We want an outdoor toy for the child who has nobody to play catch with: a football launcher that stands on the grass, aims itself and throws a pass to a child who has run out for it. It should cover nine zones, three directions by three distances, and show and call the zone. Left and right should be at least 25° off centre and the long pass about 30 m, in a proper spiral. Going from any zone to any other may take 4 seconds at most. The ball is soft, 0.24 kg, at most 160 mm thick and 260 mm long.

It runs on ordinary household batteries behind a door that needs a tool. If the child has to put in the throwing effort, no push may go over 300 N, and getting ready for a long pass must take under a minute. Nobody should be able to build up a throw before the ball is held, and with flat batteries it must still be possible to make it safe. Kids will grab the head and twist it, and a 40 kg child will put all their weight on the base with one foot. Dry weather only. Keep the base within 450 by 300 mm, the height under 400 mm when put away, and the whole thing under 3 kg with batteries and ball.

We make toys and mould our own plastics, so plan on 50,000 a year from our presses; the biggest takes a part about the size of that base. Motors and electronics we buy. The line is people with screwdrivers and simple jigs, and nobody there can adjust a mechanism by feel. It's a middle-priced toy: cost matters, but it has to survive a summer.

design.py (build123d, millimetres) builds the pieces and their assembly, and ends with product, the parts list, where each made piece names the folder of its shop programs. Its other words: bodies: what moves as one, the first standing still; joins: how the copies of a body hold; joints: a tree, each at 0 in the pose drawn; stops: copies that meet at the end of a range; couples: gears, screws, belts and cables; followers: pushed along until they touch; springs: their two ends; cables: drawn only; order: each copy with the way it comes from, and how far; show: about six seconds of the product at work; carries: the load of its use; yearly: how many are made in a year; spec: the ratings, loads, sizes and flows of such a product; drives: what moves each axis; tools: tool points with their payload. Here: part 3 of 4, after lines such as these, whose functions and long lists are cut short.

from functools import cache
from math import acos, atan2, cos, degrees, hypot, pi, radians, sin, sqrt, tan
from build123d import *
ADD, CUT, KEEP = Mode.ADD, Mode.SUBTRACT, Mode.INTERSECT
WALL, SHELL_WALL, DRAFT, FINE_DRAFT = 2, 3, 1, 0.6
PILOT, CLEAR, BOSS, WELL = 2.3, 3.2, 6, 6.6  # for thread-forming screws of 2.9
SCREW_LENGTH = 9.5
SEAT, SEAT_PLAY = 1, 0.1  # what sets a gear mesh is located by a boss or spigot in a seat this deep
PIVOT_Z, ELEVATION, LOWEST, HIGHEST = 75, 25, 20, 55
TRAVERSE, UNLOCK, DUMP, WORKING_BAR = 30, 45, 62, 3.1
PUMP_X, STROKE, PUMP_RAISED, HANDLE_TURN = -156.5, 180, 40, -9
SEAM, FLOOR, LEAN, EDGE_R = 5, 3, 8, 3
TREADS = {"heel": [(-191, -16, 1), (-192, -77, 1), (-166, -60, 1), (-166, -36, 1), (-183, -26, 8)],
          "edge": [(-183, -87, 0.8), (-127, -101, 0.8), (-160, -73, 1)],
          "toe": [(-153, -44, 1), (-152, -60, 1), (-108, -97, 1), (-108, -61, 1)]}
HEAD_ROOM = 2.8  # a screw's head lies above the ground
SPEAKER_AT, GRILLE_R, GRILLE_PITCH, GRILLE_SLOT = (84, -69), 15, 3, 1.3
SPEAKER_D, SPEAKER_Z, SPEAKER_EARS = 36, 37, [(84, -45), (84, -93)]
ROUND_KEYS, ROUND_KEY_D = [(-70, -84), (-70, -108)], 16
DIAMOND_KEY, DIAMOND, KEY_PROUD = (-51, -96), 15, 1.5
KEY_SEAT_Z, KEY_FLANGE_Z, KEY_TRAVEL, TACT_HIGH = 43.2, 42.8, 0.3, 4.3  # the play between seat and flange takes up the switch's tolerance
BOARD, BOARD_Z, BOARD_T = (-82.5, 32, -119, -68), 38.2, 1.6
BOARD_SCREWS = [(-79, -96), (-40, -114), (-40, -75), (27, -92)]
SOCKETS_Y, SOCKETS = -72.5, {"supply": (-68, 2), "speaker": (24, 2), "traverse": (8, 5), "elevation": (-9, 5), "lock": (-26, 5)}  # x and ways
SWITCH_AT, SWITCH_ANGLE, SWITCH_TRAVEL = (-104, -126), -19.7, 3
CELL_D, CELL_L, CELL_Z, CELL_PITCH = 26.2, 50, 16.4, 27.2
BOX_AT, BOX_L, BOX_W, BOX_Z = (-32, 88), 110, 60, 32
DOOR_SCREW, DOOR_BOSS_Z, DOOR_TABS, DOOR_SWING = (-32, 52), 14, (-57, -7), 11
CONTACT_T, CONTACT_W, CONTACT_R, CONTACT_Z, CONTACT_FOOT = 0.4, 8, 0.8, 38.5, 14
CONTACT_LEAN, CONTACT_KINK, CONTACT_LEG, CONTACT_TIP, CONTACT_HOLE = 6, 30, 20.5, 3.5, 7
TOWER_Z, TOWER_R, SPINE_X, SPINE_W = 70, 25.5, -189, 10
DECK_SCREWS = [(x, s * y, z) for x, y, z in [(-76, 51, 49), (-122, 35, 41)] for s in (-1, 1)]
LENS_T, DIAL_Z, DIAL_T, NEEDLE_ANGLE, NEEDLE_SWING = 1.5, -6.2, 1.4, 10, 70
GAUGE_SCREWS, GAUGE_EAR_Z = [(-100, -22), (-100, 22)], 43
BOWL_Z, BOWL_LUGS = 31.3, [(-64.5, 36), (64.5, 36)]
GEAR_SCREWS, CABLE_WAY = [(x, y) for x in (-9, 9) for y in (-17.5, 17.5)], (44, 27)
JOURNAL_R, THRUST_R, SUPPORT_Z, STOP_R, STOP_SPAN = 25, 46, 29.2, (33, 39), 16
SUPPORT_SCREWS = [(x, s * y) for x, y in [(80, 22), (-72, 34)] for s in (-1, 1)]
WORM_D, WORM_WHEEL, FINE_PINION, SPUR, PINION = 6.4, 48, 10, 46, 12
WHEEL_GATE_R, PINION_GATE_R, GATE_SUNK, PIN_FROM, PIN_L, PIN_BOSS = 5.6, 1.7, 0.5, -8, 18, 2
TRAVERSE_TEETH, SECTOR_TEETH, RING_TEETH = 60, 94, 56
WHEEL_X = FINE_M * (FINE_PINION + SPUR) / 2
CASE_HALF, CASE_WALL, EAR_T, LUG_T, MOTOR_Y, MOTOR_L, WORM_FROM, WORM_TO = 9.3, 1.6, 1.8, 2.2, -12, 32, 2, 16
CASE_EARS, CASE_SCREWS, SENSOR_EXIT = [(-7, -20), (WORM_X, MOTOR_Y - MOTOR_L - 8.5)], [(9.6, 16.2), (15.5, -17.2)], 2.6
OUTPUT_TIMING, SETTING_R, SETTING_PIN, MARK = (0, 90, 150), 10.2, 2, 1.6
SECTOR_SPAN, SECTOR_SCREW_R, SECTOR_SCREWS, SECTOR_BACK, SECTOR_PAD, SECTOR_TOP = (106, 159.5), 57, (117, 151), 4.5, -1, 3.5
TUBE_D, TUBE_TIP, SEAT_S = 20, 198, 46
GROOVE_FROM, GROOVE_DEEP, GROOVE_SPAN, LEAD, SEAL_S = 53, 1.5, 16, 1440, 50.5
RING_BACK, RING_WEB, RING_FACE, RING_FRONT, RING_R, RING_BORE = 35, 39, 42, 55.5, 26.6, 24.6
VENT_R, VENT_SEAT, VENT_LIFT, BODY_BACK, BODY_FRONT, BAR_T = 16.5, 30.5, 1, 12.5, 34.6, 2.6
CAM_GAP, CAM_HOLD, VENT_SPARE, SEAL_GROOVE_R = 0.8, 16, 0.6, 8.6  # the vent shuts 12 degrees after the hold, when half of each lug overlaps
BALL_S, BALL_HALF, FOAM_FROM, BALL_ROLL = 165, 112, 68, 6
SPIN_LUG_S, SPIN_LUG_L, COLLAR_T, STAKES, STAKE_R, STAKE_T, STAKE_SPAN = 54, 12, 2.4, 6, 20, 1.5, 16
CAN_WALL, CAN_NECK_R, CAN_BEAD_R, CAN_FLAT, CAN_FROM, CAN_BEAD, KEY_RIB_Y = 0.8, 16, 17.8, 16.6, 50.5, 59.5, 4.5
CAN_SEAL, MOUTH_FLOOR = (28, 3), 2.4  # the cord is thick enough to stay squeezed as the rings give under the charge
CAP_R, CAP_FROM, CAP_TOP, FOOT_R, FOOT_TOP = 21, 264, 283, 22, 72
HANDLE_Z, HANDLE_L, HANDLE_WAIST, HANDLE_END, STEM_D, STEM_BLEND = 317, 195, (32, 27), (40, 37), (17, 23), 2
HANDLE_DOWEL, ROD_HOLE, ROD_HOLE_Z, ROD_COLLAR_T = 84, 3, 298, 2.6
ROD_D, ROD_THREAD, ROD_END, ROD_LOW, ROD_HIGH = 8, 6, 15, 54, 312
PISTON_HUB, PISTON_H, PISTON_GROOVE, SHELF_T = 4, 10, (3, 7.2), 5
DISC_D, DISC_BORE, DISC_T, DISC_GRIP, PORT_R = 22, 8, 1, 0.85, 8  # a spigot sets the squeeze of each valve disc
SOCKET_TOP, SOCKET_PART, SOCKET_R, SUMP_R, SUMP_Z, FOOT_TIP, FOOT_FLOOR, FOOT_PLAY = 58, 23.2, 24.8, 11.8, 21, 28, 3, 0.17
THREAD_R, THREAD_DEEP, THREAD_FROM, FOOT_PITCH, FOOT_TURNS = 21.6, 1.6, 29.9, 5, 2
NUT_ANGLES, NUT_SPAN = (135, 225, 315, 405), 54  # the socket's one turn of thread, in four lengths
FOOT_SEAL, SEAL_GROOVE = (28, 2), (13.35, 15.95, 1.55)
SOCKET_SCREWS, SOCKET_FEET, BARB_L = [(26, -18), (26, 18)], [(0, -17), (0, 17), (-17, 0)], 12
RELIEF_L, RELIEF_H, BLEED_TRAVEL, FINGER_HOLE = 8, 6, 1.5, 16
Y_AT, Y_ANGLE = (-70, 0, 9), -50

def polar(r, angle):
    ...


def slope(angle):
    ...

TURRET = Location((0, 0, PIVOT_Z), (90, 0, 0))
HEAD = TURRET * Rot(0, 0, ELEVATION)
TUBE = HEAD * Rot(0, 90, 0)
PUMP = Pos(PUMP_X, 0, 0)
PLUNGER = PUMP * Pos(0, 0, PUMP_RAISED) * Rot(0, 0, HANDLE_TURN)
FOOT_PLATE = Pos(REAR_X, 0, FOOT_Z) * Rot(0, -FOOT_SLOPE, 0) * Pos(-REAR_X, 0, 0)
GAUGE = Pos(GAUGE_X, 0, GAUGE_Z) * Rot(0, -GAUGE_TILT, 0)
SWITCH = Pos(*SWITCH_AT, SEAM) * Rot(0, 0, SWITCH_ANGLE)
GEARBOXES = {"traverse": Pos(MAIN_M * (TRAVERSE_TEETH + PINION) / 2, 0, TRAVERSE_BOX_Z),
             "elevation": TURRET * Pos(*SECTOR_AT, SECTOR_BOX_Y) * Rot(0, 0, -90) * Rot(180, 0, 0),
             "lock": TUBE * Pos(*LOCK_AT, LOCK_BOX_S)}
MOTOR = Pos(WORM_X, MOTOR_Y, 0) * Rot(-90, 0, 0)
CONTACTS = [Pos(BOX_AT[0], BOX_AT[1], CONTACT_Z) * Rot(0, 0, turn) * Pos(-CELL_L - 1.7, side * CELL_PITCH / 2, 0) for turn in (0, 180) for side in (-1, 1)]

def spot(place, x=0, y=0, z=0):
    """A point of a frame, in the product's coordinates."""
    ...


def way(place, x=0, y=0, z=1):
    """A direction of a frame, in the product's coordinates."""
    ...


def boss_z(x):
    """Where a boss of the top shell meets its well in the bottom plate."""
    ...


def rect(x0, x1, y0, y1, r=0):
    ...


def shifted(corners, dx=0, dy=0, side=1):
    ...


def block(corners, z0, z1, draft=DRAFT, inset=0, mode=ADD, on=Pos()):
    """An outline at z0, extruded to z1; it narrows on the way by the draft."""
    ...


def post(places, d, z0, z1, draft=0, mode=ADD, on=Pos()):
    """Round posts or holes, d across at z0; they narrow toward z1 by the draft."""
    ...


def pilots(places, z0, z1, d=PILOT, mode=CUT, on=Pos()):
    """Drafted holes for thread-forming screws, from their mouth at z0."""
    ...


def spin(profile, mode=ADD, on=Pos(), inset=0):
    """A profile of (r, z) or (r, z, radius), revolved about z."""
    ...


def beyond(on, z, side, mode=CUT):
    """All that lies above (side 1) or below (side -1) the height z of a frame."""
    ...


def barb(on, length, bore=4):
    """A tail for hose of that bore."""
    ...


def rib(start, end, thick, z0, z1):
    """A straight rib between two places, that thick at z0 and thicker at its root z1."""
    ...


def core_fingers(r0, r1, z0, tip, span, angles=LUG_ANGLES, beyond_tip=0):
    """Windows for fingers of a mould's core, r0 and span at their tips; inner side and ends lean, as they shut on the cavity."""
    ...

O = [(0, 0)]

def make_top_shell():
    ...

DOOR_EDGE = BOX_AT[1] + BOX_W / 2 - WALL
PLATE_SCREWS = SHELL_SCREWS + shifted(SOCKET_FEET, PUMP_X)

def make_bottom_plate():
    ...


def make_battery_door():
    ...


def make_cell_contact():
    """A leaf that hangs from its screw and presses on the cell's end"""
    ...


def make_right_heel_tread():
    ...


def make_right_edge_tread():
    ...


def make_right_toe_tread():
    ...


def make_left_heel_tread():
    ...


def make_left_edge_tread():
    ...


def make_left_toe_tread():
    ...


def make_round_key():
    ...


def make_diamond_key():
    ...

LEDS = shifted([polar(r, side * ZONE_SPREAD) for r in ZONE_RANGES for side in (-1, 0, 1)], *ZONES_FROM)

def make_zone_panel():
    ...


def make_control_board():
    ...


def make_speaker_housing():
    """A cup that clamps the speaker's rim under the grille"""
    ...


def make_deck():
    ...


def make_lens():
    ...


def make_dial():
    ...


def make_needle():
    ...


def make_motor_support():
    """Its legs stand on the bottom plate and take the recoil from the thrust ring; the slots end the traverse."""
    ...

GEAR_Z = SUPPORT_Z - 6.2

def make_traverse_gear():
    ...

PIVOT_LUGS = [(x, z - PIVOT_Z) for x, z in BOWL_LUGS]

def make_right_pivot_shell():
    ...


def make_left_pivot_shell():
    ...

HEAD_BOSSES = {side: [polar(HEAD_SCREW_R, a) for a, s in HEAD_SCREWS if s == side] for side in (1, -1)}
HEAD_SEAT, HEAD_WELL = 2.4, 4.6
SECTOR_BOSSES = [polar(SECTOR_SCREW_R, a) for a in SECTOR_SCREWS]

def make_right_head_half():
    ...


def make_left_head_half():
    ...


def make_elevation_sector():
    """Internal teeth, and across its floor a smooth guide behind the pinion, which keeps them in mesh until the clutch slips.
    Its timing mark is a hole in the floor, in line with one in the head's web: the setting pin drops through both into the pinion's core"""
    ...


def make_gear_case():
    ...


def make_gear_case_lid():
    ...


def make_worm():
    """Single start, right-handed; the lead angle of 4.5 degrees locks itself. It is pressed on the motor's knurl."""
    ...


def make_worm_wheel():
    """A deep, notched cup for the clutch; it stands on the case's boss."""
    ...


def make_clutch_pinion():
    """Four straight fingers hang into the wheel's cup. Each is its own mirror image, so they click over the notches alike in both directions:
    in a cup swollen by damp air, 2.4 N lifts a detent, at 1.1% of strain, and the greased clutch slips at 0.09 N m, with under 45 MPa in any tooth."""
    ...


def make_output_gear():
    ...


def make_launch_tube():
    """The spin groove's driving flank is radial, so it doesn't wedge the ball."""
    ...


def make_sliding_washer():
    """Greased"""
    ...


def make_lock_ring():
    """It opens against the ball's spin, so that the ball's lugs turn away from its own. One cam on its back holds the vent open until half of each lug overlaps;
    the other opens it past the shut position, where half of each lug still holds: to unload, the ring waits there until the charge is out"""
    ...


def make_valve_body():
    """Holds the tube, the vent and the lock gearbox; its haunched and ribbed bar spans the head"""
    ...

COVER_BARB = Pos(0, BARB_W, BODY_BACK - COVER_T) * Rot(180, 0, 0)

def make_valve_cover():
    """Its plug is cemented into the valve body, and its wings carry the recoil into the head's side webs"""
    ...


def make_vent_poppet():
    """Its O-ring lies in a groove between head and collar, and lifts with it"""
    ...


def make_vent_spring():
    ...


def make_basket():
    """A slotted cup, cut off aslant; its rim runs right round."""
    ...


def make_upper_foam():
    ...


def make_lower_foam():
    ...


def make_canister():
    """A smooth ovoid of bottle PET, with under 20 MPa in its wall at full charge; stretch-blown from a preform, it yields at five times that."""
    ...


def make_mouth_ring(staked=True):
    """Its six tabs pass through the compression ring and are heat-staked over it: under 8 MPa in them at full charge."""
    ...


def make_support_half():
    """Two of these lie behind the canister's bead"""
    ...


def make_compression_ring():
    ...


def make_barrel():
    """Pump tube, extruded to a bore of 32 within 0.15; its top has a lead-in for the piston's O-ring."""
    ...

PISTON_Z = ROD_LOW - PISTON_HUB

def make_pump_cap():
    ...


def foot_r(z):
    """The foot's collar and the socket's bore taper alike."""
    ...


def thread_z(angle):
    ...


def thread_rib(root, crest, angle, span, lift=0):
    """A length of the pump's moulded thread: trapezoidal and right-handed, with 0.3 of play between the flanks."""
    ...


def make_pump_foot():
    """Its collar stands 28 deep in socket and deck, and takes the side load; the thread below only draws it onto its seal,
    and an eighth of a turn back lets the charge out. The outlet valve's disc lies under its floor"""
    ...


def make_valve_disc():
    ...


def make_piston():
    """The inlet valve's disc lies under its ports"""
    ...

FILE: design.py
def make_pump_rod():
    """M6 at both ends; the lower relief seats the seal in the piston's bore. A bar in the cross hole holds it while its nuts are run on"""
    r, thread, length = ROD_D / 2, ROD_THREAD / 2, ROD_HIGH - ROD_LOW
    end = [(0, -ROD_END), (thread - 0.7, -ROD_END), (thread, 0.7 - ROD_END), (thread, -2), (thread - 0.7, -2), (thread - 0.7, 0), (r, 0)]
    with BuildPart() as rod:
        spin(end + [(x, length - z) for x, z in end[::-1]])
        post(O, ROD_HOLE, -r, r, mode=CUT, on=Pos(0, 0, ROD_HOLE_Z - ROD_LOW) * Rot(0, 90, 0))
    return rod.part


def grip_face(y, size, inset):
    """The grip's section: an egg, fuller on top."""
    w, h = size[0] / 2 - inset, size[1] / 2 - inset
    flank = [(0.72 * w, 0.75 * h), (w, 0.15 * h), (0.66 * w, -0.62 * h)]
    points = [(0, h), *flank, (0, -h), *[(-x, z) for x, z in flank[::-1]]]
    points = points[6:] + points[:6]
    return Face(Wire([Edge.make_spline([(x, y, HANDLE_Z + z) for x, z in points], periodic=True)]))


@cache
def handle_body(inset=0):
    with BuildPart() as body:
        reach = HANDLE_L / 2 - inset
        loft([grip_face(-reach - 0.5, HANDLE_END, inset), grip_face(0, HANDLE_WAIST, inset), grip_face(reach + 0.5, HANDLE_END, inset)], ruled=True)
        for side in (-1, 1):
            beyond(Pos(0, side * reach, 0) * Rot(0, 0, -side * DRAFT) * Rot(-90 * side, 0, 0), 0, 1)
        if not inset:
            fillet(body.faces().filter_by(GeomType.PLANE).edges(), 2.5)
        spin([(0, CAP_TOP + inset), (STEM_D[0] / 2 - inset, CAP_TOP + inset), (STEM_D[1] / 2 - inset + 0.6, HANDLE_Z - 3), (0, HANDLE_Z - 3)], on=Rot(0, 0, 180))
        if not inset:
            fillet(body.edges(Select.NEW), STEM_BLEND)
        beyond(Rot(0, 90, 0), -inset / 2, -1)
    return body.part


def handle_ribs():
    """Two collars for the rod, a shelf for its shoulder, jaws for its nut, stiffeners, and a dowel with its socket"""
    outward, depth = Rot(0, 0, 90) * Rot(90, 0, 0), HANDLE_END[0] / 2
    with BuildPart() as ribs:
        for z, width, thick in (CAP_TOP + 3.6, 12, ROD_COLLAR_T), (ROD_HIGH - 4.6, 6, ROD_COLLAR_T), (ROD_HIGH, 6, SHELF_T):
            block(rect(-width, width, z, z + thick), 0, depth, -FINE_DRAFT, 0.05, on=outward)
        for side in (-1, 1):
            block(rect(side * 5.1, side * 6.5, ROD_HIGH - 7, ROD_HIGH + 10), 0, depth, -FINE_DRAFT, on=outward)
            for y in (16, 45, 72):
                block(rect(side * y - 0.55, side * y + 0.55, 295, 340), 0, depth, -FINE_DRAFT, on=outward)
        post([(-HANDLE_DOWEL, HANDLE_Z), (HANDLE_DOWEL, HANDLE_Z)], 4.4, 0, depth, -FINE_DRAFT, on=outward)
        add(handle_body(1), mode=KEEP)
        post([(HANDLE_DOWEL, HANDLE_Z)], 2.4, 0, -3, DRAFT, on=outward)
        post([(-HANDLE_DOWEL, HANDLE_Z)], 2.5, 0, 8, FINE_DRAFT, CUT, outward)
    return ribs.part


def make_handle_half():
    """Two are cemented together round the rod, with the nut already on it; a peg of each enters the rod's cross hole."""
    with BuildPart() as half:
        add(handle_body())
        add(handle_body(WALL), mode=CUT)
        add(handle_ribs())
        post(O, ROD_D + 0.2, CAP_TOP, ROD_HIGH, mode=CUT)
        post(O, ROD_THREAD + 0.3, ROD_HIGH, ROD_HIGH + SHELF_T + 0.4, mode=CUT)
        post(O, ROD_HOLE - 0.2, 0.5, STEM_D[0] / 2 + 0.5, -FINE_DRAFT, on=Pos(0, 0, ROD_HOLE_Z) * Rot(0, 90, 0))
    return half.part


SOCKET_BARB = Pos(SOCKET_R - 1, 0, SOCKET_PART) * Rot(0, 90, 0)
SOCKET_UNDER, SOCKET_SKIRT = FOOT_TIP - FOOT_FLOOR, FOOT_R + 0.05
RELIEF = Pos(0, 0, SUMP_Z - RELIEF_L) * Rot(180, 0, 0)
NUT_LIFT = FOOT_PITCH / 2 - 0.13


def socket_bore():
    """The foot's room, the groove for its face seal, and the sump under it."""
    (inner, outer, deep), mouth = SEAL_GROOVE, foot_r(SOCKET_TOP) + FOOT_PLAY
    return [(0, SUMP_Z), (SUMP_R - 0.15, SUMP_Z, 1), (SUMP_R, FOOT_TIP), (inner, FOOT_TIP), (inner, FOOT_TIP - deep), (outer, FOOT_TIP - deep), (outer, FOOT_TIP),
            (foot_r(FOOT_TIP) + FOOT_PLAY, FOOT_TIP), (mouth, SOCKET_TOP - 0.6), (mouth + 0.5, SOCKET_TOP), (0, SOCKET_TOP)]


def socket_windows(mode):
    """Outside the seal, under each length of thread: the mould forms it through them, and air let past the seal leaves by them."""
    for angle in NUT_ANGLES:
        add(core_fingers(THREAD_R - THREAD_DEEP, SOCKET_SKIRT - 0.03, SOCKET_UNDER, thread_z(angle) + NUT_LIFT, NUT_SPAN + 1.5, [angle]), mode=mode)


def make_air_socket():
    """A sleeve for the pump's foot that nests in the deck's tower and stands on the bottom plate, screwed to both"""
    sump = SUMP_Z - 2.5
    with BuildPart() as socket:
        spin([(0, SOCKET_TOP), (TOWER_R - WALL + 0.4, SOCKET_TOP), (SOCKET_R - 0.2, SOCKET_TOP - 14), (SOCKET_R, SOCKET_PART), (SOCKET_R - 0.2, FLOOR), (SOCKET_SKIRT + 0.25, FLOOR),
              (SOCKET_SKIRT, SOCKET_UNDER), (SUMP_R + 2.3, SOCKET_UNDER), (SUMP_R + 2.1, sump, 2), (0, sump)])
        post(SOCKET_FEET, BOSS, boss_z(PUMP_X), SOCKET_UNDER, -FINE_DRAFT)
        for x, y in SOCKET_FEET:
            rib((x, y), (x * 1.35, y * 1.35), 1.6, boss_z(PUMP_X) + 1.5, SOCKET_UNDER)
        pilots(SOCKET_FEET, boss_z(PUMP_X), sump)
        for x, y in SOCKET_SCREWS:
            reach = hypot(x, y) + 3.8
            block([(SOCKET_R - 2, -3.8), (reach, -3.8, 3.6), (reach, 3.8, 3.6), (SOCKET_R - 2, 3.8)], SOCKET_PART, SOCKET_PART + WALL, 0, on=Rot(0, 0, degrees(atan2(y, x))))
        post(SOCKET_SCREWS, CLEAR, SOCKET_PART, SOCKET_PART + WALL, mode=CUT)
        # Duct and barb for the hose, and the boss for the relief valve
        block([(-2.2, -3), (3, -3, 2.9), (3, 3, 2.9), (-2.2, 3)], SUMP_R + 2 - SOCKET_R, 0, 0, on=SOCKET_BARB)
        barb(SOCKET_BARB, BARB_L + 1)
        post(O, 10, 0, 2 - RELIEF_L, -DRAFT, on=RELIEF)
        spin(socket_bore(), CUT)
        post(O, 2.6, BARB_L + 1, SUMP_R - SOCKET_R, FINE_DRAFT, CUT, SOCKET_BARB)
        post(O, 4.1, 0, -RELIEF_L, FINE_DRAFT, CUT, RELIEF)
        socket_windows(CUT)
        for angle in NUT_ANGLES:
            add(thread_rib(FOOT_R + 0.5, THREAD_R - THREAD_DEEP + 0.2, angle - NUT_SPAN / 2, NUT_SPAN, NUT_LIFT))
    return socket.part


# ---- Bought parts

def make_screw(d=2.9, length=SCREW_LENGTH, head=5.5, high=2.4):
    with BuildPart() as screw:
        spin([(0, -length), (0.1 * d, -length), (d / 2, 0.8 * d - length), (d / 2, 0), (head / 2, 0), (head / 2, 0.58 * high), (0.33 * head, high), (0, high)])
        for turn in (0, 90):
            block(rect(-0.27 * head, 0.27 * head, -0.06 * head, 0.06 * head), 0.5 * high, high, 0, mode=CUT, on=Rot(0, 0, turn))
    return screw.part


def make_ring(bore, outside, high):
    with BuildPart() as ring:
        post(O, outside, 0, high)
        post(O, bore, 0, high, mode=CUT)
    return ring.part


def make_nut():
    """ISO 7040, with its locking ring."""
    with BuildPart() as nut:
        with BuildSketch():
            RegularPolygon(5, 6, major_radius=False)
        extrude(amount=5.2)
        post(O, 9.4, 5.2, 7, 21)
        post(O, ROD_THREAD, 0, 7, mode=CUT)
    return nut.part


def make_o_ring(bore, cord):
    with BuildPart() as ring:
        Torus((bore + cord) / 2, cord / 2)
    return ring.part


def make_pin():
    with BuildPart() as pin:
        post(O, 2, 0, PIN_L)
        chamfer(pin.edges().filter_by(GeomType.CIRCLE), 0.2)
    return pin.part


def make_cell():
    """IEC R14."""
    with BuildPart() as cell:
        spin([(0, 0), (CELL_D / 2, 0, 0.8), (CELL_D / 2, CELL_L - 1.5, 0.8), (3.7, CELL_L - 1.5), (3.7, CELL_L), (0, CELL_L)])
    return cell.part


def make_motor():
    """Size 180: the can, with its two terminals."""
    with BuildPart() as motor:
        post(O, 20, -MOTOR_L, 0)
        block(rect(-11, 11, -7.5, 7.5), -MOTOR_L, 0, 0, mode=KEEP)
        post(O, 6, 0, 1.6)
        post(O, 10, -MOTOR_L - 2, -MOTOR_L)
        for x in (-7, 7):
            block(rect(x - 0.2, x + 0.2, -0.9, 0.9), -MOTOR_L - 1.8, -MOTOR_L, 0)
        post(O, 2.04, -MOTOR_L - 1, 1.6, mode=CUT)
        post(O, 12.6, 5 - MOTOR_L, -2, mode=CUT)
    return motor.part


def make_armature():
    with BuildPart() as armature:
        post(O, 2, -MOTOR_L - 0.8, 9.5)
        post(O, 12, 5.1 - MOTOR_L, -2.1)
    return armature.part


SENSOR_Z = CASE_WALL - CASE_HALF


def make_sensor():
    with BuildPart() as sensor:
        block(rect(-5.5, 5.5, -6, 6), SENSOR_Z, SENSOR_Z + 2.6, 0)
        for x in (-2.5, 0, 2.5):
            block(rect(x - 0.5, x + 0.5, -8.5, -6), SENSOR_Z + 1.2, SENSOR_Z + 1.5, 0)
        post(O, 6.6, SENSOR_Z, SENSOR_Z + 2.6, mode=CUT)
    return sensor.part


def make_sensor_hub():
    with BuildPart() as hub:
        post(O, 4.06, SENSOR_Z + 0.1, SENSOR_Z + 2.6)
        block(rect(-3, 3, 1.53, 3), SENSOR_Z, SENSOR_Z + 3, 0, mode=CUT)
        bore = hub.part
        post(O, 6.5, SENSOR_Z + 0.1, SENSOR_Z + 2.6)
        add(bore, mode=CUT)
    return hub.part


def make_speaker():
    r = SPEAKER_D / 2
    with BuildPart() as speaker:
        spin([(0, -6.5), (8, -6.5), (8, -4), (r - 3, -2), (r, -2), (r, 0), (r - 2, 0), (6, -1.4), (0, -0.6)])
        for y in (-2, 2):
            block(rect(-13, -11, y - 0.7, y + 0.7), -4, -2, 0)
    return speaker.part

def make_led():
    """3 mm, on its spacer."""
    with BuildPart() as led:
        spin([(0, 0), (2, 0), (2, 5.5), (1.5, 5.5), (1.5, 9.8, 1.4), (0, 9.8)])
    return led.part


def make_socket(ways):
    """JST PH, upright."""
    with BuildPart() as socket:
        block(rect(-ways - 0.95, ways + 0.95, -2.25, 2.25), -6, 0, 0)
        block(rect(-ways - 0.3, ways + 0.3, -1.6, 1.6), -6, -1.5, 0, mode=CUT)
        block(rect(-1, 1, 1, 3), -6, -3, 0, mode=CUT)
    return socket.part


def make_plug(ways):
    with BuildPart() as plug:
        block(rect(-ways - 0.3, ways + 0.3, -1.6, 1.6), -8, -1.5, 0)
        block(rect(-0.9, 0.9, 1, 2.2), -8, -3.1, 0)
    return plug.part


def make_tact_switch():
    with BuildPart() as switch:
        block(rect(-3, 3, -3, 3), 0, 3.5, 0)
        post(O, 3.6, 2 - KEY_TRAVEL, 3.5, mode=CUT)
    return switch.part


def make_tact_button():
    with BuildPart() as button:
        post(O, 3.5, 2, TACT_HIGH)
    return button.part


def make_power_switch():
    with BuildPart() as switch:
        block(rect(-5.5, 5.5, 3.8, 8), 0, 5.8, 0)
        for x in (-3, 0, 3):
            block(rect(x - 0.4, x + 0.4, 8, 11), 2.2, 3.6, 0)
        block(rect(-1.5 - SWITCH_TRAVEL / 2, 1.5 + SWITCH_TRAVEL / 2, 3.6, 6), 1.35, 4.45, 0, mode=CUT)
    return switch.part


def make_power_slider():
    with BuildPart() as slider:
        block(rect(-1.5, 1.5, -1.2, 5.95), 1.4, 4.4, 0)
    return slider.part


GAUGE_BARB = GAUGE * Pos(8, 0, -21) * Rot(180, 0, 0)


def make_gauge():
    with BuildPart() as gauge:
        post([(8, 0)], 28, -21, -10, on=GAUGE)
        barb(GAUGE_BARB, 6, 2.5)
        block(shifted(rect(-3.5, 3.5, -25.5, 25.5, 3), GAUGE_SCREWS[0][0]), GAUGE_EAR_Z - 1.5, GAUGE_EAR_Z, 0)
        post(GAUGE_SCREWS, CLEAR, 0, 50, mode=CUT)
        post(O, 1.56, -15, -9, mode=CUT, on=GAUGE)
        post(O, 1.5, -3, 6, mode=CUT, on=GAUGE_BARB)
    return gauge.part


def make_gauge_spindle():
    with BuildPart() as spindle:
        post(O, 1.5, -14.95, DIAL_Z + 2.2)
    return spindle.part


def make_relief_valve():
    """With a stud that forms its own thread in plastics, and a seal under its hexagon."""
    with BuildPart() as valve:
        post(O, 5, -RELIEF_L, 0)
        with BuildSketch():
            RegularPolygon(4, 6, major_radius=False)
        extrude(amount=RELIEF_H)
        post(O, 2, -RELIEF_L, 0, mode=CUT)
        post(O, 3.06, 1, RELIEF_H, mode=CUT)
    return valve.part


def make_bleed_button():
    head = RELIEF_H + BLEED_TRAVEL
    with BuildPart() as button:
        spin([(0, 1 + BLEED_TRAVEL), (1.5, 1 + BLEED_TRAVEL), (1.5, head), (3.5, head), (3.5, head + 1.5, 0.8), (0, head + 1.5)])
    return button.part


Y_LEGS = [Rot(0, 0, angle) * Rot(0, 90, 0) for angle in (180, 0, Y_ANGLE)]


def make_y_fitting():
    with BuildPart() as fitting:
        post(O, 5.2, -2.4, 2.4)
        for leg, bore in zip(Y_LEGS, (4, 4, 2.5)):
            barb(leg, 14, bore)
        for leg, d in zip(Y_LEGS, (2.6, 2.6, 1.5)):
            post(O, d, 0, 14, mode=CUT, on=leg)
    return fitting.part


UP, DOWN = Rot(0, 0, 0), Rot(180, 0, 0)
BOARD_TOP = BOARD_Z + BOARD_T
KEYS = [*ROUND_KEYS, DIAMOND_KEY]
VENT = TUBE * Pos(0, -VENT_R, 0)
NEEDLE = GAUGE * Rot(0, 0, NEEDLE_ANGLE)
SPEAKER = Pos(*SPEAKER_AT, SPEAKER_Z)
BOXES = list(GEARBOXES.values())
OUTPUTS = [box * Rot(0, 0, turn) for box, turn in zip(BOXES, OUTPUT_TIMING)]
WHEELS = [box * Pos(WHEEL_X, 0, 0) * Rot(0, 0, -turn * SPUR / FINE_PINION) for box, turn in zip(BOXES, OUTPUT_TIMING)]
ROTORS = [box * MOTOR * Rot(0, 0, turn * SPUR / FINE_PINION * WORM_WHEEL) for box, turn in zip(BOXES, OUTPUT_TIMING)]
CELLS = [Pos(BOX_AT[0], BOX_AT[1] + side * CELL_PITCH / 2, CELL_Z) * Rot(0, 90 * side, 0) * Pos(0, 0, z) for side in (-1, 1) for z in (-CELL_L, 0)]

if __name__ == "__main__":
    screw, small_screw = make_screw(), make_screw(2.2, 6.5, 4.2, 1.8)
    round_key, contact, cell, led, disc = make_round_key(), make_cell_contact(), make_cell(), make_led(), make_valve_disc()
    tact_switch, tact_button, handle, support_half = make_tact_switch(), make_tact_button(), make_handle_half(), make_support_half()
    case, lid, motor, armature, worm = make_gear_case(), make_gear_case_lid(), make_motor(), make_armature(), make_worm()
    nut, clutch = make_nut(), make_clutch_pinion()
    wheel, output, pin, sensor, sensor_hub = make_worm_wheel(), make_output_gear(), make_pin(), make_sensor(), make_sensor_hub()
    assembly = Compound(children=[
        Location() * make_bottom_plate(),  # Bottom plate-1
        Location() * make_top_shell(),  # Top shell-1
        *[Pos(x, y, boss_z(x) - WALL) * DOWN * screw for x, y in PLATE_SCREWS],  # Base screw
        FOOT_PLATE * make_right_heel_tread(),  # Right heel tread-1
        FOOT_PLATE * make_right_edge_tread(),  # Right edge tread-1
        FOOT_PLATE * make_right_toe_tread(),  # Right toe tread-1
        FOOT_PLATE * make_left_heel_tread(),  # Left heel tread-1
        FOOT_PLATE * make_left_edge_tread(),  # Left edge tread-1
        FOOT_PLATE * make_left_toe_tread(),  # Left toe tread-1
        Location() * make_battery_door(),  # Battery door-1
        Pos(*DOOR_SCREW, HEAD_ROOM) * DOWN * screw,  # Door screw-1
        *[place * contact for place in CONTACTS],  # Cell contact
        *[place * Pos(CONTACT_HOLE, 0, CONTACT_T) * small_screw for place in CONTACTS],  # Contact screw
        *[place * cell for place in CELLS],  # Cell
        *[Pos(*key) * round_key for key in ROUND_KEYS],  # Round key
        Pos(*DIAMOND_KEY) * make_diamond_key(),  # Diamond key-1
        Location() * make_zone_panel(),  # Zone panel-1
        Pos(0, 0, BOARD_Z) * make_control_board(),  # Control board-1
        *[Pos(x, y, BOARD_TOP) * led for x, y in LEDS],  # Zone LED
        *[Pos(x, y, BOARD_TOP) * tact_switch for x, y in KEYS],  # Key switch
        *[Pos(x, y, BOARD_TOP) * tact_button for x, y in KEYS],  # Key switch button
        *[Pos(x, y, BOARD_Z) * DOWN * small_screw for x, y in BOARD_SCREWS],  # Board screw
        *[Pos(x, SOCKETS_Y, BOARD_Z) * make_socket(2) for x, ways in SOCKETS.values() if ways == 2],  # Two-way socket
        *[Pos(x, SOCKETS_Y, BOARD_Z) * make_plug(2) for x, ways in SOCKETS.values() if ways == 2],  # Two-way plug
        *[Pos(x, SOCKETS_Y, BOARD_Z) * make_socket(5) for x, ways in SOCKETS.values() if ways == 5],  # Five-way socket
        *[Pos(x, SOCKETS_Y, BOARD_Z) * make_plug(5) for x, ways in SOCKETS.values() if ways == 5],  # Five-way plug
        SPEAKER * make_speaker(),  # Speaker-1
        SPEAKER * make_speaker_housing(),  # Speaker housing-1
        *[Pos(x, y, SPEAKER_Z - 5) * DOWN * screw for x, y in SPEAKER_EARS],  # Speaker screw
        SWITCH * make_power_switch(),  # Power switch-1
        SWITCH * Pos(SWITCH_TRAVEL / 2, 0, 0) * make_power_slider(),  # Power slider-1
        Location() * make_deck(),  # Deck-1
        *[Pos(x, y, z - WALL) * DOWN * screw for x, y, z in DECK_SCREWS],  # Deck screw
        Location() * make_gauge(),  # Gauge-1
        GAUGE * make_gauge_spindle(),  # Gauge spindle-1
        *[Pos(x, y, GAUGE_EAR_Z - 1.5) * DOWN * screw for x, y in GAUGE_SCREWS],  # Gauge screw
        GAUGE * make_dial(),  # Dial-1
        NEEDLE * make_needle(),  # Needle-1
        GAUGE * make_lens(),  # Lens-1
        PUMP * make_air_socket(),  # Air socket-1
        *[PUMP * Pos(x, y, SOCKET_PART) * DOWN * screw for x, y in SOCKET_SCREWS],  # Socket screw
        PUMP * RELIEF * make_relief_valve(),  # Relief valve-1
        PUMP * RELIEF * make_bleed_button(),  # Bleed button-1
        PUMP * Pos(0, 0, FOOT_TIP - SEAL_GROOVE[2] / 2) * make_o_ring(*FOOT_SEAL),  # Foot seal-1
        Pos(*Y_AT) * make_y_fitting(),  # Y-fitting-1
        PUMP * make_pump_foot(),  # Pump foot-1
        PUMP * Pos(0, 0, FOOT_TIP - DISC_T) * disc,  # Valve disc-1
        PUMP * Pos(0, 0, FOOT_TIP - DISC_GRIP - 1) * make_ring(4.3, 12, 1),  # Valve washer-1
        PUMP * Pos(0, 0, FOOT_TIP - DISC_GRIP - 1) * DOWN * screw,  # Valve screw-1
        PUMP * make_barrel(),  # Barrel-1
        PUMP * make_pump_cap(),  # Pump cap-1
        PLUNGER * Pos(0, 0, ROD_LOW) * make_pump_rod(),  # Pump rod-1
        PLUNGER * Pos(0, 0, ROD_LOW - 1.2) * make_o_ring(4.5, 1),  # Rod seal-1
        PLUNGER * Pos(0, 0, PISTON_Z) * make_piston(),  # Piston-1
        PLUNGER * Pos(0, 0, PISTON_Z + sum(PISTON_GROOVE) / 2) * make_o_ring(27, 3),  # Piston seal-1
        PLUNGER * Pos(0, 0, PISTON_Z - DISC_T) * disc,  # Valve disc-2
        PLUNGER * Pos(0, 0, PISTON_Z - DISC_GRIP - 1.6) * make_ring(6.4, 12, 1.6),  # Piston washer-1
        PLUNGER * Pos(0, 0, PISTON_Z - DISC_GRIP - 1.6) * DOWN * nut,  # Piston nut-1
        PLUNGER * Pos(0, 0, ROD_HIGH + SHELF_T) * nut,  # Handle nut-1
        *[PLUNGER * Rot(0, 0, turn) * handle for turn in (0, 180)],  # Handle half
        Location() * make_motor_support(),  # Motor support-1
        *[Pos(x, y, SUPPORT_Z) * DOWN * screw for x, y in SUPPORT_SCREWS],  # Support screw
        Location() * make_traverse_gear(),  # Traverse gear-1
        *[Pos(x, y, GEAR_Z) * DOWN * screw for x, y in GEAR_SCREWS],  # Gear screw
        TURRET * make_right_pivot_shell(),  # Right pivot shell-1
        TURRET * make_left_pivot_shell(),  # Left pivot shell-1
        *[TURRET * Pos(x, y, WALL + SEAT) * screw for x, y in PIVOT_LUGS],  # Pivot screw
        HEAD * make_right_head_half(),  # Right head half-1
        HEAD * make_left_head_half(),  # Left head half-1
        *[HEAD * Pos(x, y, side * HEAD_SEAT) * (UP if side > 0 else DOWN) * small_screw for side in (1, -1) for x, y in HEAD_BOSSES[side]],  # Head screw
        HEAD * make_elevation_sector(),  # Elevation sector-1
        *[HEAD * Pos(x, y, SECTOR_PAD) * screw for x, y in SECTOR_BOSSES],  # Sector screw
        *[box * case for box in BOXES],  # Gear case
        *[box * lid for box in BOXES],  # Gear case lid
        *[box * Pos(x, y, -LUG_T) * DOWN * small_screw for box in BOXES for x, y in CASE_SCREWS],  # Case screw
        *[box * (Pos(x, y, EAR_T) if box is GEARBOXES["elevation"] else Pos(x, y, -EAR_T) * DOWN) * screw for box in BOXES for x, y in CASE_EARS],  # Gearbox screw
        *[box * MOTOR * motor for box in BOXES],  # Motor
        *[place * armature for place in ROTORS],  # Motor armature
        *[place * worm for place in ROTORS],  # Worm
        *[place * wheel for place in WHEELS],  # Worm wheel
        *[place * clutch for place in WHEELS],  # Clutch pinion
        *[box * Pos(WHEEL_X, 0, PIN_FROM) * pin for box in BOXES],  # Wheel pin
        *[place * output for place in OUTPUTS],  # Output gear
        *[box * sensor for box in BOXES],  # Position sensor
        *[place * sensor_hub for place in OUTPUTS],  # Sensor hub
        TUBE * make_launch_tube(),  # Launch tube-1
        TUBE * Pos(0, 0, SEAL_S) * make_o_ring(17, 2),  # Mouth seal-1
        TUBE * make_sliding_washer(),  # Sliding washer-1
        TUBE * Rot(0, 0, -UNLOCK) * make_lock_ring(),  # Lock ring-1
        TUBE * make_valve_body(),  # Valve body-1
        TUBE * make_valve_cover(),  # Valve cover-1
        VENT * Pos(0, 0, -VENT_LIFT) * make_vent_poppet(),  # Vent poppet-1
        VENT * Pos(0, 0, VENT_SEAT - VENT_LIFT) * make_o_ring(3, 1.5),  # Vent seal-1
        VENT * Pos(0, 0, BODY_BACK) * make_vent_spring(),  # Vent spring-1
        TUBE * make_basket(),  # Basket-1
        TUBE * make_canister(),  # Canister-1
        TUBE * make_mouth_ring(),  # Mouth ring-1
        TUBE * Pos(0, 0, (SEAT_S + MOUTH_FLOOR + CAN_FROM) / 2) * make_o_ring(*CAN_SEAL),  # Canister seal-1
        *[TUBE * Rot(0, 0, turn) * support_half for turn in (0, 180)],  # Support half
        TUBE * make_compression_ring(),  # Compression ring-1
        TUBE * Rot(0, 0, BALL_ROLL) * make_upper_foam(),  # Upper foam-1
        TUBE * Rot(0, 0, BALL_ROLL + 180) * make_lower_foam(),  # Lower foam-1
    ])

ORANGE, BLACK, WHITE, CREAM = "#f5691a plastic", "#1b1b1d plastic", "#f1f1f3 plastic", "#e6e0cc plastic"


def made(material, finish, *names, **more):
    return {name: {"folder": name.lower().replace(" ", "_"), "material": material, "finish": finish, **more} for name in names}


def bought(what, *names, **more):
    return {name: {"bought": what, **more} for name in names}


def copies(name, count, first=1):
    return [f"{name}-{k}" for k in range(first, first + count)]


def hinge(name, on, moves, place, **more):
    return {"name": name, "type": "hinge", "on": on, "moves": moves, "at": spot(place), "axis": way(place), **more}


def slide(name, on, moves, place, **more):
    return {**hinge(name, on, moves, place, **more), "type": "slide"}


def put(*names, place=Pos(), side=(0, 0, 1), travel=60):
    return {"put": list(names), "from": way(place, *side), "travel": travel}


def thread(male, d, pitch, start, end):
    return {"male": male, "d": d, "pitch": pitch, "from": start, "to": end}


TREAD_NAMES = [f"{side} {name} tread" for side in ("Right", "Left") for name in TREADS]
ROD_THREADS = [thread(True, ROD_THREAD, 1, [0, 0, z - side * 2], [0, 0, z - side * ROD_END]) for z, side in ((0, 1), (ROD_HIGH - ROD_LOW, -1))]

PIECES = {
    **made("ABS", ORANGE, "Top shell", "Right head half", "Left head half", "Handle half", "Needle"),
    **made("ABS", BLACK, "Bottom plate", "Deck", "Battery door", "Round key", "Diamond key", "Zone panel", "Pump cap", "Speaker housing", "Motor support"),
    **made("ABS", BLACK, "Pump foot", "Air socket"),
    **made("ABS", WHITE, "Right pivot shell", "Left pivot shell", "Dial", "Gear case", "Gear case lid", "Valve body", "Valve cover"),
    **made("TPE", "#232325 plastic", *TREAD_NAMES),
    **made("PC", "clear", "Lens"),
    **made("PC-ABS", WHITE, "Launch tube"),
    **made("PP", BLACK, "Basket"),
    **made("acetal (POM)", WHITE, "Worm", "Clutch pinion", "Traverse gear", "Elevation sector", "Lock ring", "Piston"),
    **made("PA6", CREAM, "Worm wheel", "Output gear", "Sliding washer", "Vent poppet"),
    **made("PA6", ORANGE, "Support half", "Compression ring"),
    **made("PA6", ORANGE, "Mouth ring", set=True),
    **made("PET", "clear", "Canister"),
    **made("foam", "#5d3f33 plastic", "Upper foam", "Lower foam"),
    **made("PVC", WHITE, "Barrel"),
    **made("free-cutting steel 11SMnPb30", "zinc steel", "Pump rod", threads=ROD_THREADS),
    **made("rubber NBR", "black rubber", "Valve disc"),
    **made("phosphor bronze", "nickel", "Cell contact", flexible=True),
    **made("stainless steel 304", "stainless steel", "Vent spring"),
    **made("FR4", "green plastic", "Control board"),
    **bought("TAPPING 2.9x9.5", *[f"{n} screw" for n in ("Base", "Door", "Speaker", "Deck", "Gauge", "Socket", "Valve", "Support", "Gear", "Pivot", "Sector", "Gearbox")]),
    **bought("TAPPING 2.2x6.5", "Contact screw", "Board screw", "Case screw", "Head screw"),
    **bought("ISO2338 2x18", "Wheel pin"),
    **bought("large washer 4.3 x 12 x 1", "Valve washer", finish="zinc steel", material="steel", grams=0.8),
    **bought("ISO7089 M6", "Piston washer"),
    **bought("ISO7040 M6", "Piston nut", "Handle nut"),
    **bought("ORING 28x2", "Foot seal"),
    **bought("ORING 27x3", "Piston seal"),
    **bought("ORING 4.5x1", "Rod seal"),
    **bought("ORING 17x2", "Mouth seal"),
    **bought("ORING 28x3", "Canister seal"),
    **bought("ORING 3x1.5", "Vent seal"),
    **bought("alkaline C cell LR14 1.5 V", "Cell", finish="#b87333 paint", material="steel", grams=68),
    **bought("brushed DC motor, size 180, 6 V 3 W, knurled shaft", "Motor", finish="zinc steel", material="steel", grams=21),
    **bought("brushed DC motor, size 180, 6 V 3 W, knurled shaft", "Motor armature", finish="steel", material="steel", grams=11),
    **bought("rotary position sensor 10 kohm, 333 degrees, 4 mm D bore", "Position sensor", "Sensor hub", finish=BLACK, material="PBT-GF30", grams=0.3),
    **bought("speaker 36 mm, 8 ohm 0.5 W", "Speaker", finish=BLACK, material="ABS", grams=9),
    **bought("red LED 3 mm 20 mA on a spacer", "Zone LED", finish="#d8261c plastic", material="PC", grams=0.2),
    **bought("tactile switch 6 x 6 x 4.3, 12 V 50 mA", "Key switch", "Key switch button", finish=BLACK, material="PA6", grams=0.15),
    **bought("JST PH connector, 2 ways, 2 A", "Two-way socket", "Two-way plug", finish=WHITE, material="PA6", grams=0.15),
    **bought("JST PH connector, 5 ways, 2 A", "Five-way socket", "Five-way plug", finish=WHITE, material="PA6", grams=0.3),
    **bought("slide switch 12 V 3 A", "Power switch", finish="zinc steel", material="steel", grams=1),
    **bought("slide switch 12 V 3 A", "Power slider", finish=BLACK, material="PA6", grams=0.1),
    **bought("pressure gauge movement 0 to 50 psi", "Gauge", finish="brass", material="brass", grams=28),
    **bought("pressure gauge movement 0 to 50 psi", "Gauge spindle", finish="brass", material="brass", grams=0.2),
    **bought("relief valve 3.5 bar with bleed button, M5", "Relief valve", finish="brass", material="brass", grams=4, threads=[thread(True, 5, -0.8, [0, 0, 0], [0, 0, -RELIEF_L])]),
    **bought("relief valve 3.5 bar with bleed button, M5", "Bleed button", finish="brass", material="brass", grams=0.8),
    **bought("barbed Y-fitting for hose 4, 4 and 2.5", "Y-fitting", finish=WHITE, material="acetal (POM)", grams=1),
}


def gearbox_copies(k):
    """What stands still in gearbox k."""
    return [f"{n}-{k}" for n in ("Gear case", "Gear case lid", "Motor", "Wheel pin", "Position sensor")] + copies("Case screw", 2, 2 * k - 1) + copies("Gearbox screw", 2, 2 * k - 1)


BODIES = {
    "base": ["Bottom plate-1"],
    "turret": ["Right pivot shell-1", "Left pivot shell-1", "Traverse gear-1", *copies("Gear screw", 4), *copies("Pivot screw", 2), *gearbox_copies(2)],
    "head": ["Right head half-1", "Left head half-1", *copies("Head screw", 3), "Elevation sector-1", *copies("Sector screw", 2), "Launch tube-1", "Mouth seal-1", "Sliding washer-1",
             "Valve body-1", "Valve cover-1", "Vent spring-1", "Basket-1", *gearbox_copies(3)],
    "ring": ["Lock ring-1"],
    "poppet": ["Vent poppet-1", "Vent seal-1"],
    "ball": ["Mouth ring-1", "Canister-1", "Canister seal-1", *copies("Support half", 2), "Compression ring-1", "Upper foam-1", "Lower foam-1"],
    "pump body": ["Pump foot-1", "Valve disc-1", "Valve washer-1", "Valve screw-1", "Barrel-1", "Pump cap-1"],
    "bleed button": ["Bleed button-1"],
    "plunger": ["Pump rod-1", "Rod seal-1", "Piston-1", "Piston seal-1", "Valve disc-2", "Piston washer-1", "Piston nut-1", "Handle nut-1", *copies("Handle half", 2)],
    "needle": ["Needle-1", "Gauge spindle-1"],
    "slider": ["Power slider-1"],
    "start key": ["Round key-1", "Key switch button-1"],
    "lock key": ["Round key-2", "Key switch button-2"],
    "zone key": ["Diamond key-1", "Key switch button-3"],
}
KEY_NAMES = ["start key", "lock key", "zone key"]
BALL_TURN = round((TUBE_TIP + 4 - SEAT_S) * 360 / LEAD)
JOINTS = [
    hinge("traverse", "base", "turret", Pos(0, 0, BOWL_Z), range=[-TRAVERSE, TRAVERSE]),
    hinge("elevation", "turret", "head", TURRET, range=[LOWEST - ELEVATION, HIGHEST - ELEVATION]),
    hinge("lock", "head", "ring", TUBE * Pos(0, 0, RING_WEB), range=[0, DUMP]),
    slide("vent", "head", "poppet", VENT * Pos(0, 0, VENT_SEAT), range=[-VENT_SPARE, VENT_LIFT]),
    {**hinge("throw", "head", "ball", TUBE * Pos(0, 0, SPIN_LUG_S), range=[0, BALL_TURN], comes_out=True, pitch=LEAD), "type": "screw"},
    {**hinge("pump thread", "base", "pump body", PUMP * Pos(0, 0, THREAD_FROM), range=[0, 540], comes_out=True, pitch=FOOT_PITCH, holds_by=["Foot seal-1", "Pump foot-1"]), "type": "screw"},
    slide("bleed", "base", "bleed button", PUMP * RELIEF * Pos(0, 0, RELIEF_H), range=[-BLEED_TRAVEL, 0], holds_by=["Bleed button-1", "Relief valve-1"]),
    {**slide("pump", "pump body", "plunger", PUMP * Pos(0, 0, CAP_TOP), range={"slide": [-PUMP_RAISED, STROKE - PUMP_RAISED], "turn": [-180, 180]}, holds_by=["Piston seal-1", "Barrel-1"]), "type": "turn-slide"},
    hinge("needle", "base", "needle", GAUGE * Pos(0, 0, -12), range=[-NEEDLE_SWING - NEEDLE_ANGLE, NEEDLE_SWING - NEEDLE_ANGLE], holds_by="load"),
    slide("power", "base", "slider", SWITCH * Pos(0, 4, 3) * Rot(0, 90, 0), range=[-SWITCH_TRAVEL, 0], holds_by=["Power slider-1", "Power switch-1"]),
    *[slide(name, "base", name, Pos(*key, KEY_SEAT_Z), range=[-KEY_TRAVEL, 0], holds_by=[f"Key switch button-{k}", f"Key switch-{k}"]) for k, (name, key) in enumerate(zip(KEY_NAMES, KEYS), 1)],
]
JOINS = [
    *[[f"{name}-1", "Top shell-1", "snap"] for name in TREAD_NAMES],
    *[[name, "Control board-1", "solder"] for name in copies("Zone LED", 9) + copies("Key switch", 3) + copies("Two-way socket", 2) + copies("Five-way socket", 3)],
    ["Dial-1", "Deck-1", "glue"], ["Lens-1", "Deck-1", "glue"], ["Needle-1", "Gauge spindle-1", "glue"],
    ["Barrel-1", "Pump foot-1", "glue"], ["Pump cap-1", "Barrel-1", "glue"], ["Handle half-1", "Handle half-2", "glue"],
    ["Launch tube-1", "Valve body-1", "glue"], ["Valve cover-1", "Valve body-1", "glue"], ["Basket-1", "Right head half-1", "snap"], ["Basket-1", "Left head half-1", "snap"],
    ["Mouth ring-1", "Compression ring-1", "stake"],
    *[[foam, name, "glue"] for foam in ("Upper foam-1", "Lower foam-1") for name in ("Canister-1", "Compression ring-1")], ["Upper foam-1", "Lower foam-1", "glue"],
]
COUPLES, DRIVES, GEARBOX_GROUPS = [], [], []

# Each motor (5.7 mN m an ampere, 3 ohm, 0.1 A idle) gives 2.2 mN m at 0.5 A and 7,600 rpm, and 4.5 mN m at 0.9 A, just short of the clutch's slip; with bridge, shunt, fuse
# and cells the loop has 4.3 ohm, so that peak is there down to 1 V a cell. The gears are greased: the worm passes on 38%, each spur stage 92%.
MOTOR_RATED, MOTOR_PEAK, MOTOR_SPEED, EFFICIENCY = 0.0022, 0.0045, 45600, 0.32
LAST_STAGES = [("base", "Traverse gear-1", TRAVERSE_TEETH), ("turret", "Elevation sector-1", SECTOR_TEETH), ("head", "Lock ring-1", RING_TEETH)]
for k, ((axis, box), (carrier, big_gear, count)) in enumerate(zip(GEARBOXES.items(), LAST_STAGES), 1):
    BODIES |= {f"{axis} output": [f"Output gear-{k}", f"Sensor hub-{k}"], f"{axis} wheel": [f"Worm wheel-{k}", f"Clutch pinion-{k}"], f"{axis} rotor": [f"Worm-{k}", f"Motor armature-{k}"]}
    JOINTS += [hinge(f"{axis} {part}", carrier, f"{axis} {part}", box * place) for part, place in [("output", Pos()), ("wheel", Pos(WHEEL_X, 0, 0)), ("rotor", MOTOR)]]
    JOINS += [[f"Worm-{k}", f"Motor armature-{k}", "press"], [f"Wheel pin-{k}", f"Gear case-{k}", "press"]]
    COUPLES += [{"follows": f"{axis} output", "drive": axis, "ratio": -count / PINION, "between": [f"Output gear-{k}", big_gear]},
                {"follows": f"{axis} wheel", "drive": f"{axis} output", "ratio": -SPUR / FINE_PINION, "between": [f"Clutch pinion-{k}", f"Output gear-{k}"]},
                {"follows": f"{axis} rotor", "drive": f"{axis} wheel", "ratio": -WORM_WHEEL, "between": [f"Worm-{k}", f"Worm wheel-{k}"]}]
    ratio = WORM_WHEEL * SPUR / FINE_PINION * count / PINION
    DRIVES.append({"joint": axis, "by": [f"Motor-{k}", f"Motor armature-{k}"], "rated": round(MOTOR_RATED * ratio * EFFICIENCY, 2),
                   "peak": round(MOTOR_PEAK * ratio * EFFICIENCY, 2), "speed": round(MOTOR_SPEED / ratio), "brake": False})
    GEARBOX_GROUPS += [
        {"group": f"{axis} motor", "steps": [{"put": [f"Motor-{k}", f"Motor armature-{k}"]}, put(f"Worm-{k}", place=box * MOTOR, travel=20)]},
        {"group": f"{axis} gearbox", "steps": [
            {"put": [f"Gear case-{k}"]}, put(f"Wheel pin-{k}", place=box), put(f"Position sensor-{k}", f"Sensor hub-{k}", place=box), put(f"Worm wheel-{k}", place=box),
            put(f"Clutch pinion-{k}", place=box), put(f"@{axis} motor", place=box), put(f"Output gear-{k}", place=box), put(f"Gear case lid-{k}", place=box),
            put(*copies("Case screw", 2, 2 * k - 1), place=box, side=(0, 0, -1))]}]

BELOW, RIGHT, LEFT = (0, 0, -1), (0, -1, 0), (0, 1, 0)
ORDER = [
    *GEARBOX_GROUPS,
    {"group": "ball", "steps": [
        {"put": ["Canister-1"]}, put("Compression ring-1", place=TUBE, side=BELOW), put("Support half-1", place=TUBE, side=(0, 1, 0)), put("Support half-2", place=TUBE, side=(0, -1, 0)),
        put("Canister seal-1", place=TUBE, side=BELOW), put("Mouth ring-1", place=TUBE, side=BELOW),
        put("Upper foam-1", place=TUBE, side=(*polar(1, 90 + BALL_ROLL), 0), travel=100), put("Lower foam-1", place=TUBE, side=(*polar(1, BALL_ROLL - 90), 0), travel=100)]},
    {"group": "poppet", "steps": [{"put": ["Vent poppet-1"]}, put("Vent seal-1", place=TUBE)]},
    {"group": "lock unit", "steps": [
        {"put": ["Launch tube-1"]}, put("Mouth seal-1", place=TUBE, travel=160), put("Sliding washer-1", place=TUBE, side=BELOW), put("Lock ring-1", place=TUBE, side=BELOW),
        put("Valve body-1", place=TUBE, side=BELOW), put("@poppet", place=TUBE, side=BELOW), put("Vent spring-1", place=TUBE, side=BELOW), put("Valve cover-1", place=TUBE, side=BELOW),
        {"put": ["@lock gearbox"], "path": [way(TUBE, z=-SEAT - 0.2), way(TUBE, y=80, z=0)]}, put(*copies("Gearbox screw", 2, 5), place=TUBE, side=BELOW)]},
    {"group": "left head", "steps": [{"put": ["Left head half-1"]}, put("Elevation sector-1", side=RIGHT), put(*copies("Sector screw", 2), side=RIGHT)]},
    {"group": "turret", "steps": [
        {"put": ["Right pivot shell-1"]}, put("Right head half-1", side=LEFT), put("@elevation gearbox", side=LEFT), put(*copies("Gearbox screw", 2, 3), side=LEFT),
        put("@lock unit", side=LEFT, travel=100), put("@left head", side=LEFT), put(*copies("Head screw", 2), side=RIGHT), put("Head screw-3", side=LEFT),
        put("Left pivot shell-1", side=LEFT, travel=80), put(*copies("Pivot screw", 2), side=RIGHT, travel=80), put("Basket-1", place=TUBE, travel=160)]},
    {"group": "air socket", "steps": [{"put": ["Air socket-1"]}, put("Relief valve-1", "Bleed button-1", side=BELOW), put("Foot seal-1")]},
    {"group": "deck", "steps": [
        {"put": ["Deck-1"]}, put("Dial-1"), put("Gauge-1", "Gauge spindle-1", place=GAUGE, side=BELOW), put(*copies("Gauge screw", 2), side=BELOW), put("Needle-1", place=GAUGE),
        put("Lens-1"), put("@air socket", side=BELOW), put(*copies("Socket screw", 2), side=BELOW)]},
    {"group": "board", "steps": [{"put": ["Control board-1"]}, put(*copies("Zone LED", 9)), *[put(f"Key switch-{k}", f"Key switch button-{k}") for k in (1, 2, 3)],
                                 put(*copies("Two-way socket", 2), *copies("Five-way socket", 3), side=BELOW)]},
    {"group": "bottom", "steps": [{"put": ["Bottom plate-1"]}, put(*copies("Cell contact", 4)), put(*copies("Contact screw", 4))]},
    {"group": "foot", "steps": [
        {"put": ["Pump foot-1"]}, put("Valve disc-1", side=BELOW), put("Valve washer-1", side=BELOW), put("Valve screw-1", side=BELOW)]},
    {"group": "plunger", "steps": [
        {"put": ["Pump rod-1"]}, put("Rod seal-1", side=BELOW), put("Piston-1", side=BELOW), put("Piston seal-1", side=BELOW),
        put("Valve disc-2", side=BELOW), put("Piston washer-1", side=BELOW), put("Piston nut-1", side=BELOW)]},
    {"group": "pump", "steps": [
        {"put": ["Barrel-1"]}, put("@foot", side=BELOW), put("@plunger", travel=260), put("Pump cap-1", travel=120), put("Handle nut-1"),
        put("Handle half-1", place=PLUNGER, side=(1, 0, 0)), put("Handle half-2", place=PLUNGER, side=(-1, 0, 0))]},
    {"put": ["Top shell-1"]},
    put(*[f"{name}-1" for name in TREAD_NAMES], place=FOOT_PLATE),
    put("@deck", travel=80), put(*copies("Deck screw", 4), side=BELOW),
    put(*copies("Round key", 2), "Diamond key-1", "Zone panel-1", side=BELOW), put("@board", side=BELOW), put(*copies("Board screw", 4), side=BELOW),
    put("Speaker-1", side=BELOW), put("Speaker housing-1", side=BELOW), put(*copies("Speaker screw", 2), side=BELOW),
    put("Power switch-1", "Power slider-1", side=BELOW),
    put("Motor support-1", side=BELOW), put(*copies("Support screw", 4), side=BELOW),
    put("@turret", travel=80), put("Traverse gear-1", side=BELOW), put(*copies("Gear screw", 4), side=BELOW),
    put("@traverse gearbox", side=BELOW), put(*copies("Gearbox screw", 2), side=BELOW), put("Y-fitting-1", side=BELOW),
    put(*copies("Two-way plug", 2), *copies("Five-way plug", 3), side=BELOW),
    put("@bottom", side=BELOW), put(*copies("Base screw", len(PLATE_SCREWS)), side=BELOW),
    *[put(name, side=BELOW) for name in copies("Cell", 4)],

    {**put("Battery door-1", side=(0, *polar(1, 180 + DOOR_SWING))), "turn": {"at": [0, DOOR_EDGE + WALL, FLOOR], "axis": [1, 0, 0], "angle": DOOR_SWING}},
    put("Door screw-1", side=BELOW),
    {"put": ["@pump"], "path": [[0, 0, 7.5], [0, 0, 50]], "lead": FOOT_PITCH, "at": spot(PUMP)},
    {**put("@ball", place=TUBE, travel=160), "lead": LEAD, "at": spot(TUBE)},
]


def cable(d, finish, *corners):
    """A lead along corners (body, point), bent at 3.3 diameters; at a corner without a body it hangs free."""
    bodies, points = [c[0] for c in corners], [Vector(c[1]) for c in corners]
    ways = [(b - a).normalized() for a, b in zip(points, points[1:])]
    through = [[bodies[0], points[0], ways[0]]]
    for body, point, before, after in zip(bodies[1:], points[1:], ways, ways[1:]):
        reach = 3.3 * d * slope(before.get_angle(after) / 2)
        through += [[body, point - before * reach, before], [body, point + after * reach, after]] if body else []
    through.append([bodies[-1], points[-1], ways[-1]])
    return {"d": d, "finish": finish, "through": [[body, list(point), list(heading)] for body, point, heading in through]}


def on(body, *points, place=Pos()):
    return [(body, spot(place, *point)) for point in points]


def to_plug(name, pin, z):
    x, ways = SOCKETS[name]
    return on("base", *[(x + 2 * pin - ways - 1, SOCKETS_Y, high) for high in (z, BOARD_Z - 8)])


def through_turret(x, y, z):
    """Down through the traverse gear, and under it toward the board."""
    return on("turret", (x + 2, y, 36)) + on("base", (x, y, z), (x, -40, z))


def motor_leads(axis, k, length):
    """From terminal k of a motor out of its case."""
    body = dict(zip(GEARBOXES, ("base", "turret", "head")))[axis]
    return on(body, (7 * k, 0, -MOTOR_L - 1.8), (7 * k, 0, -MOTOR_L - 1.8 - length), place=GEARBOXES[axis] * MOTOR)


def sensor_lead(axis, length):
    body = dict(zip(GEARBOXES, ("base", "turret", "head")))[axis]
    return on(body, (SENSOR_EXIT, -8.5, SENSOR_Z + 1.35), (SENSOR_EXIT, -8.5 - length, SENSOR_Z + 1.35), place=GEARBOXES[axis])


def contact_lead(k, length):
    return on("base", (CONTACT_FOOT - 2, 0, 1), (CONTACT_FOOT + length, 0, 1), place=CONTACTS[k])


WIRE, HOSE, RED_WIRE, BLACK_WIRE, RIBBON = 1.2, "#cfe3f2 plastic", "#c0281e plastic", "black rubber", "#8a8d91 plastic"
POLES = [(-1, RED_WIRE, 1), (1, BLACK_WIRE, 2)]
Y_TAILS = [Pos(*Y_AT) * leg for leg in Y_LEGS]

# Supply: four C cells, 6 V, 2 A at most, through the slide switch (which stops everything) to plug J1, a resettable fuse and a guard against reversed cells.
# 6 V rail: U2 drives the traverse motor (J3), U3 the elevation motor (J4) and the lock motor (J5), one at a time and limited to 1 A;
# Q1 pulses the speaker (J2) with 0.23 A. The controller reads this rail, and doesn't lock a ball on cells under 4.4 V.
# 3.3 V rail, 100 mA, from the regulator: controller, speech memory, keys, LEDs, and the position sensors on three-way ribbons (J3 to J5, pins 3 to 5).
# Air: pump socket, Y-fitting, then gauge and launch tube, in PU hose that its barbs hold.
# The lock key unloads by way of the ring's dump position, where the vent empties the ball in 10 s; without power the bleed button under the pump does it.
CABLES = [
    cable(6, HOSE, *on("base", (0, 0, BARB_L - 9), (0, 0, BARB_L + 7), place=PUMP * SOCKET_BARB), *on("base", (0, 0, 20), (0, 0, 7), place=Y_TAILS[0])),
    cable(6, HOSE, *on("base", (0, 0, 7), place=Y_TAILS[1]), *on("base", (-10, 0, Y_AT[2])), (None, (-12, 0, 60)), *on("head", (0, 0, BARB_L - 6), place=TUBE * COVER_BARB)),
    cable(4, HOSE, *on("base", (0, 0, 7), (0, 0, 32), place=Y_TAILS[2]), *on("base", (-72, -52, 9), (-94, -30, 10)), *on("base", (0, 0, 21), (0, 0, 1), place=GAUGE_BARB)),
    cable(WIRE, RED_WIRE, *contact_lead(0, 6), *on("base", (-64, 52, 39), (-64, 52, 18), (-60, -95, 18), (-88, -98, 8)), *on("base", (0, 17, 2.9), (0, 10.5, 2.9), place=SWITCH)),
    cable(WIRE, RED_WIRE, *on("base", (3, 10.5, 2.9), (3, 20, 2.9), place=SWITCH), *to_plug("supply", 1, 14)),
    cable(WIRE, BLACK_WIRE, *contact_lead(1, 10), *on("base", (-60, 52, 39), (-60, 52, 20)), *to_plug("supply", 2, 20)),
    cable(WIRE, RED_WIRE, *contact_lead(2, 6), *contact_lead(3, 6)[::-1]),
    *[cable(WIRE, colour, *on("base", (-12, -2 * k, -4), (-12, -2 * k, -17 + k), place=SPEAKER), *to_plug("speaker", pin, 20 + k)) for k, colour, pin in POLES],
    *[cable(WIRE, colour, *motor_leads("traverse", k, 17 + 2 * k), *on("base", (20, -60 - 2 * k, 13)), *to_plug("traverse", pin, 15 + k)) for k, colour, pin in POLES],
    cable(WIRE, RIBBON, *sensor_lead("traverse", 40), *to_plug("traverse", 4, 9)),
    *[cable(WIRE, colour, *motor_leads("elevation", k, 12 - 2 * k), *on("turret", (13 - 2 * k, -1, 48 - 4 * k)), *through_turret(6 - k, -1, 15), *to_plug("elevation", pin, 15)) for k, colour, pin in POLES],
    cable(WIRE, RIBBON, *sensor_lead("elevation", 20), *on("turret", (-10, -20, 65), (22, -20, 62), (22, -4, 46)), *through_turret(9, -1, 15), *to_plug("elevation", 4, 15)),
    *[cable(WIRE, colour, *motor_leads("lock", k, 13 + k), *on("head", (17 + k, -14, 0), (15 + k, -9, -8), place=TUBE), (None, (-30, 15 + k, 52)), *through_turret(k, 7, 18), *to_plug("lock", pin, 18)) for k, colour, pin in POLES],
    cable(WIRE, RIBBON, *sensor_lead("lock", 10.6), *on("head", (-3.9, 14.3, -3), (10, 6, -5), (11, -4, -10), place=TUBE), (None, (-30, 11, 52)), *through_turret(3, 7, 18), *to_plug("lock", 4, 18)),
]
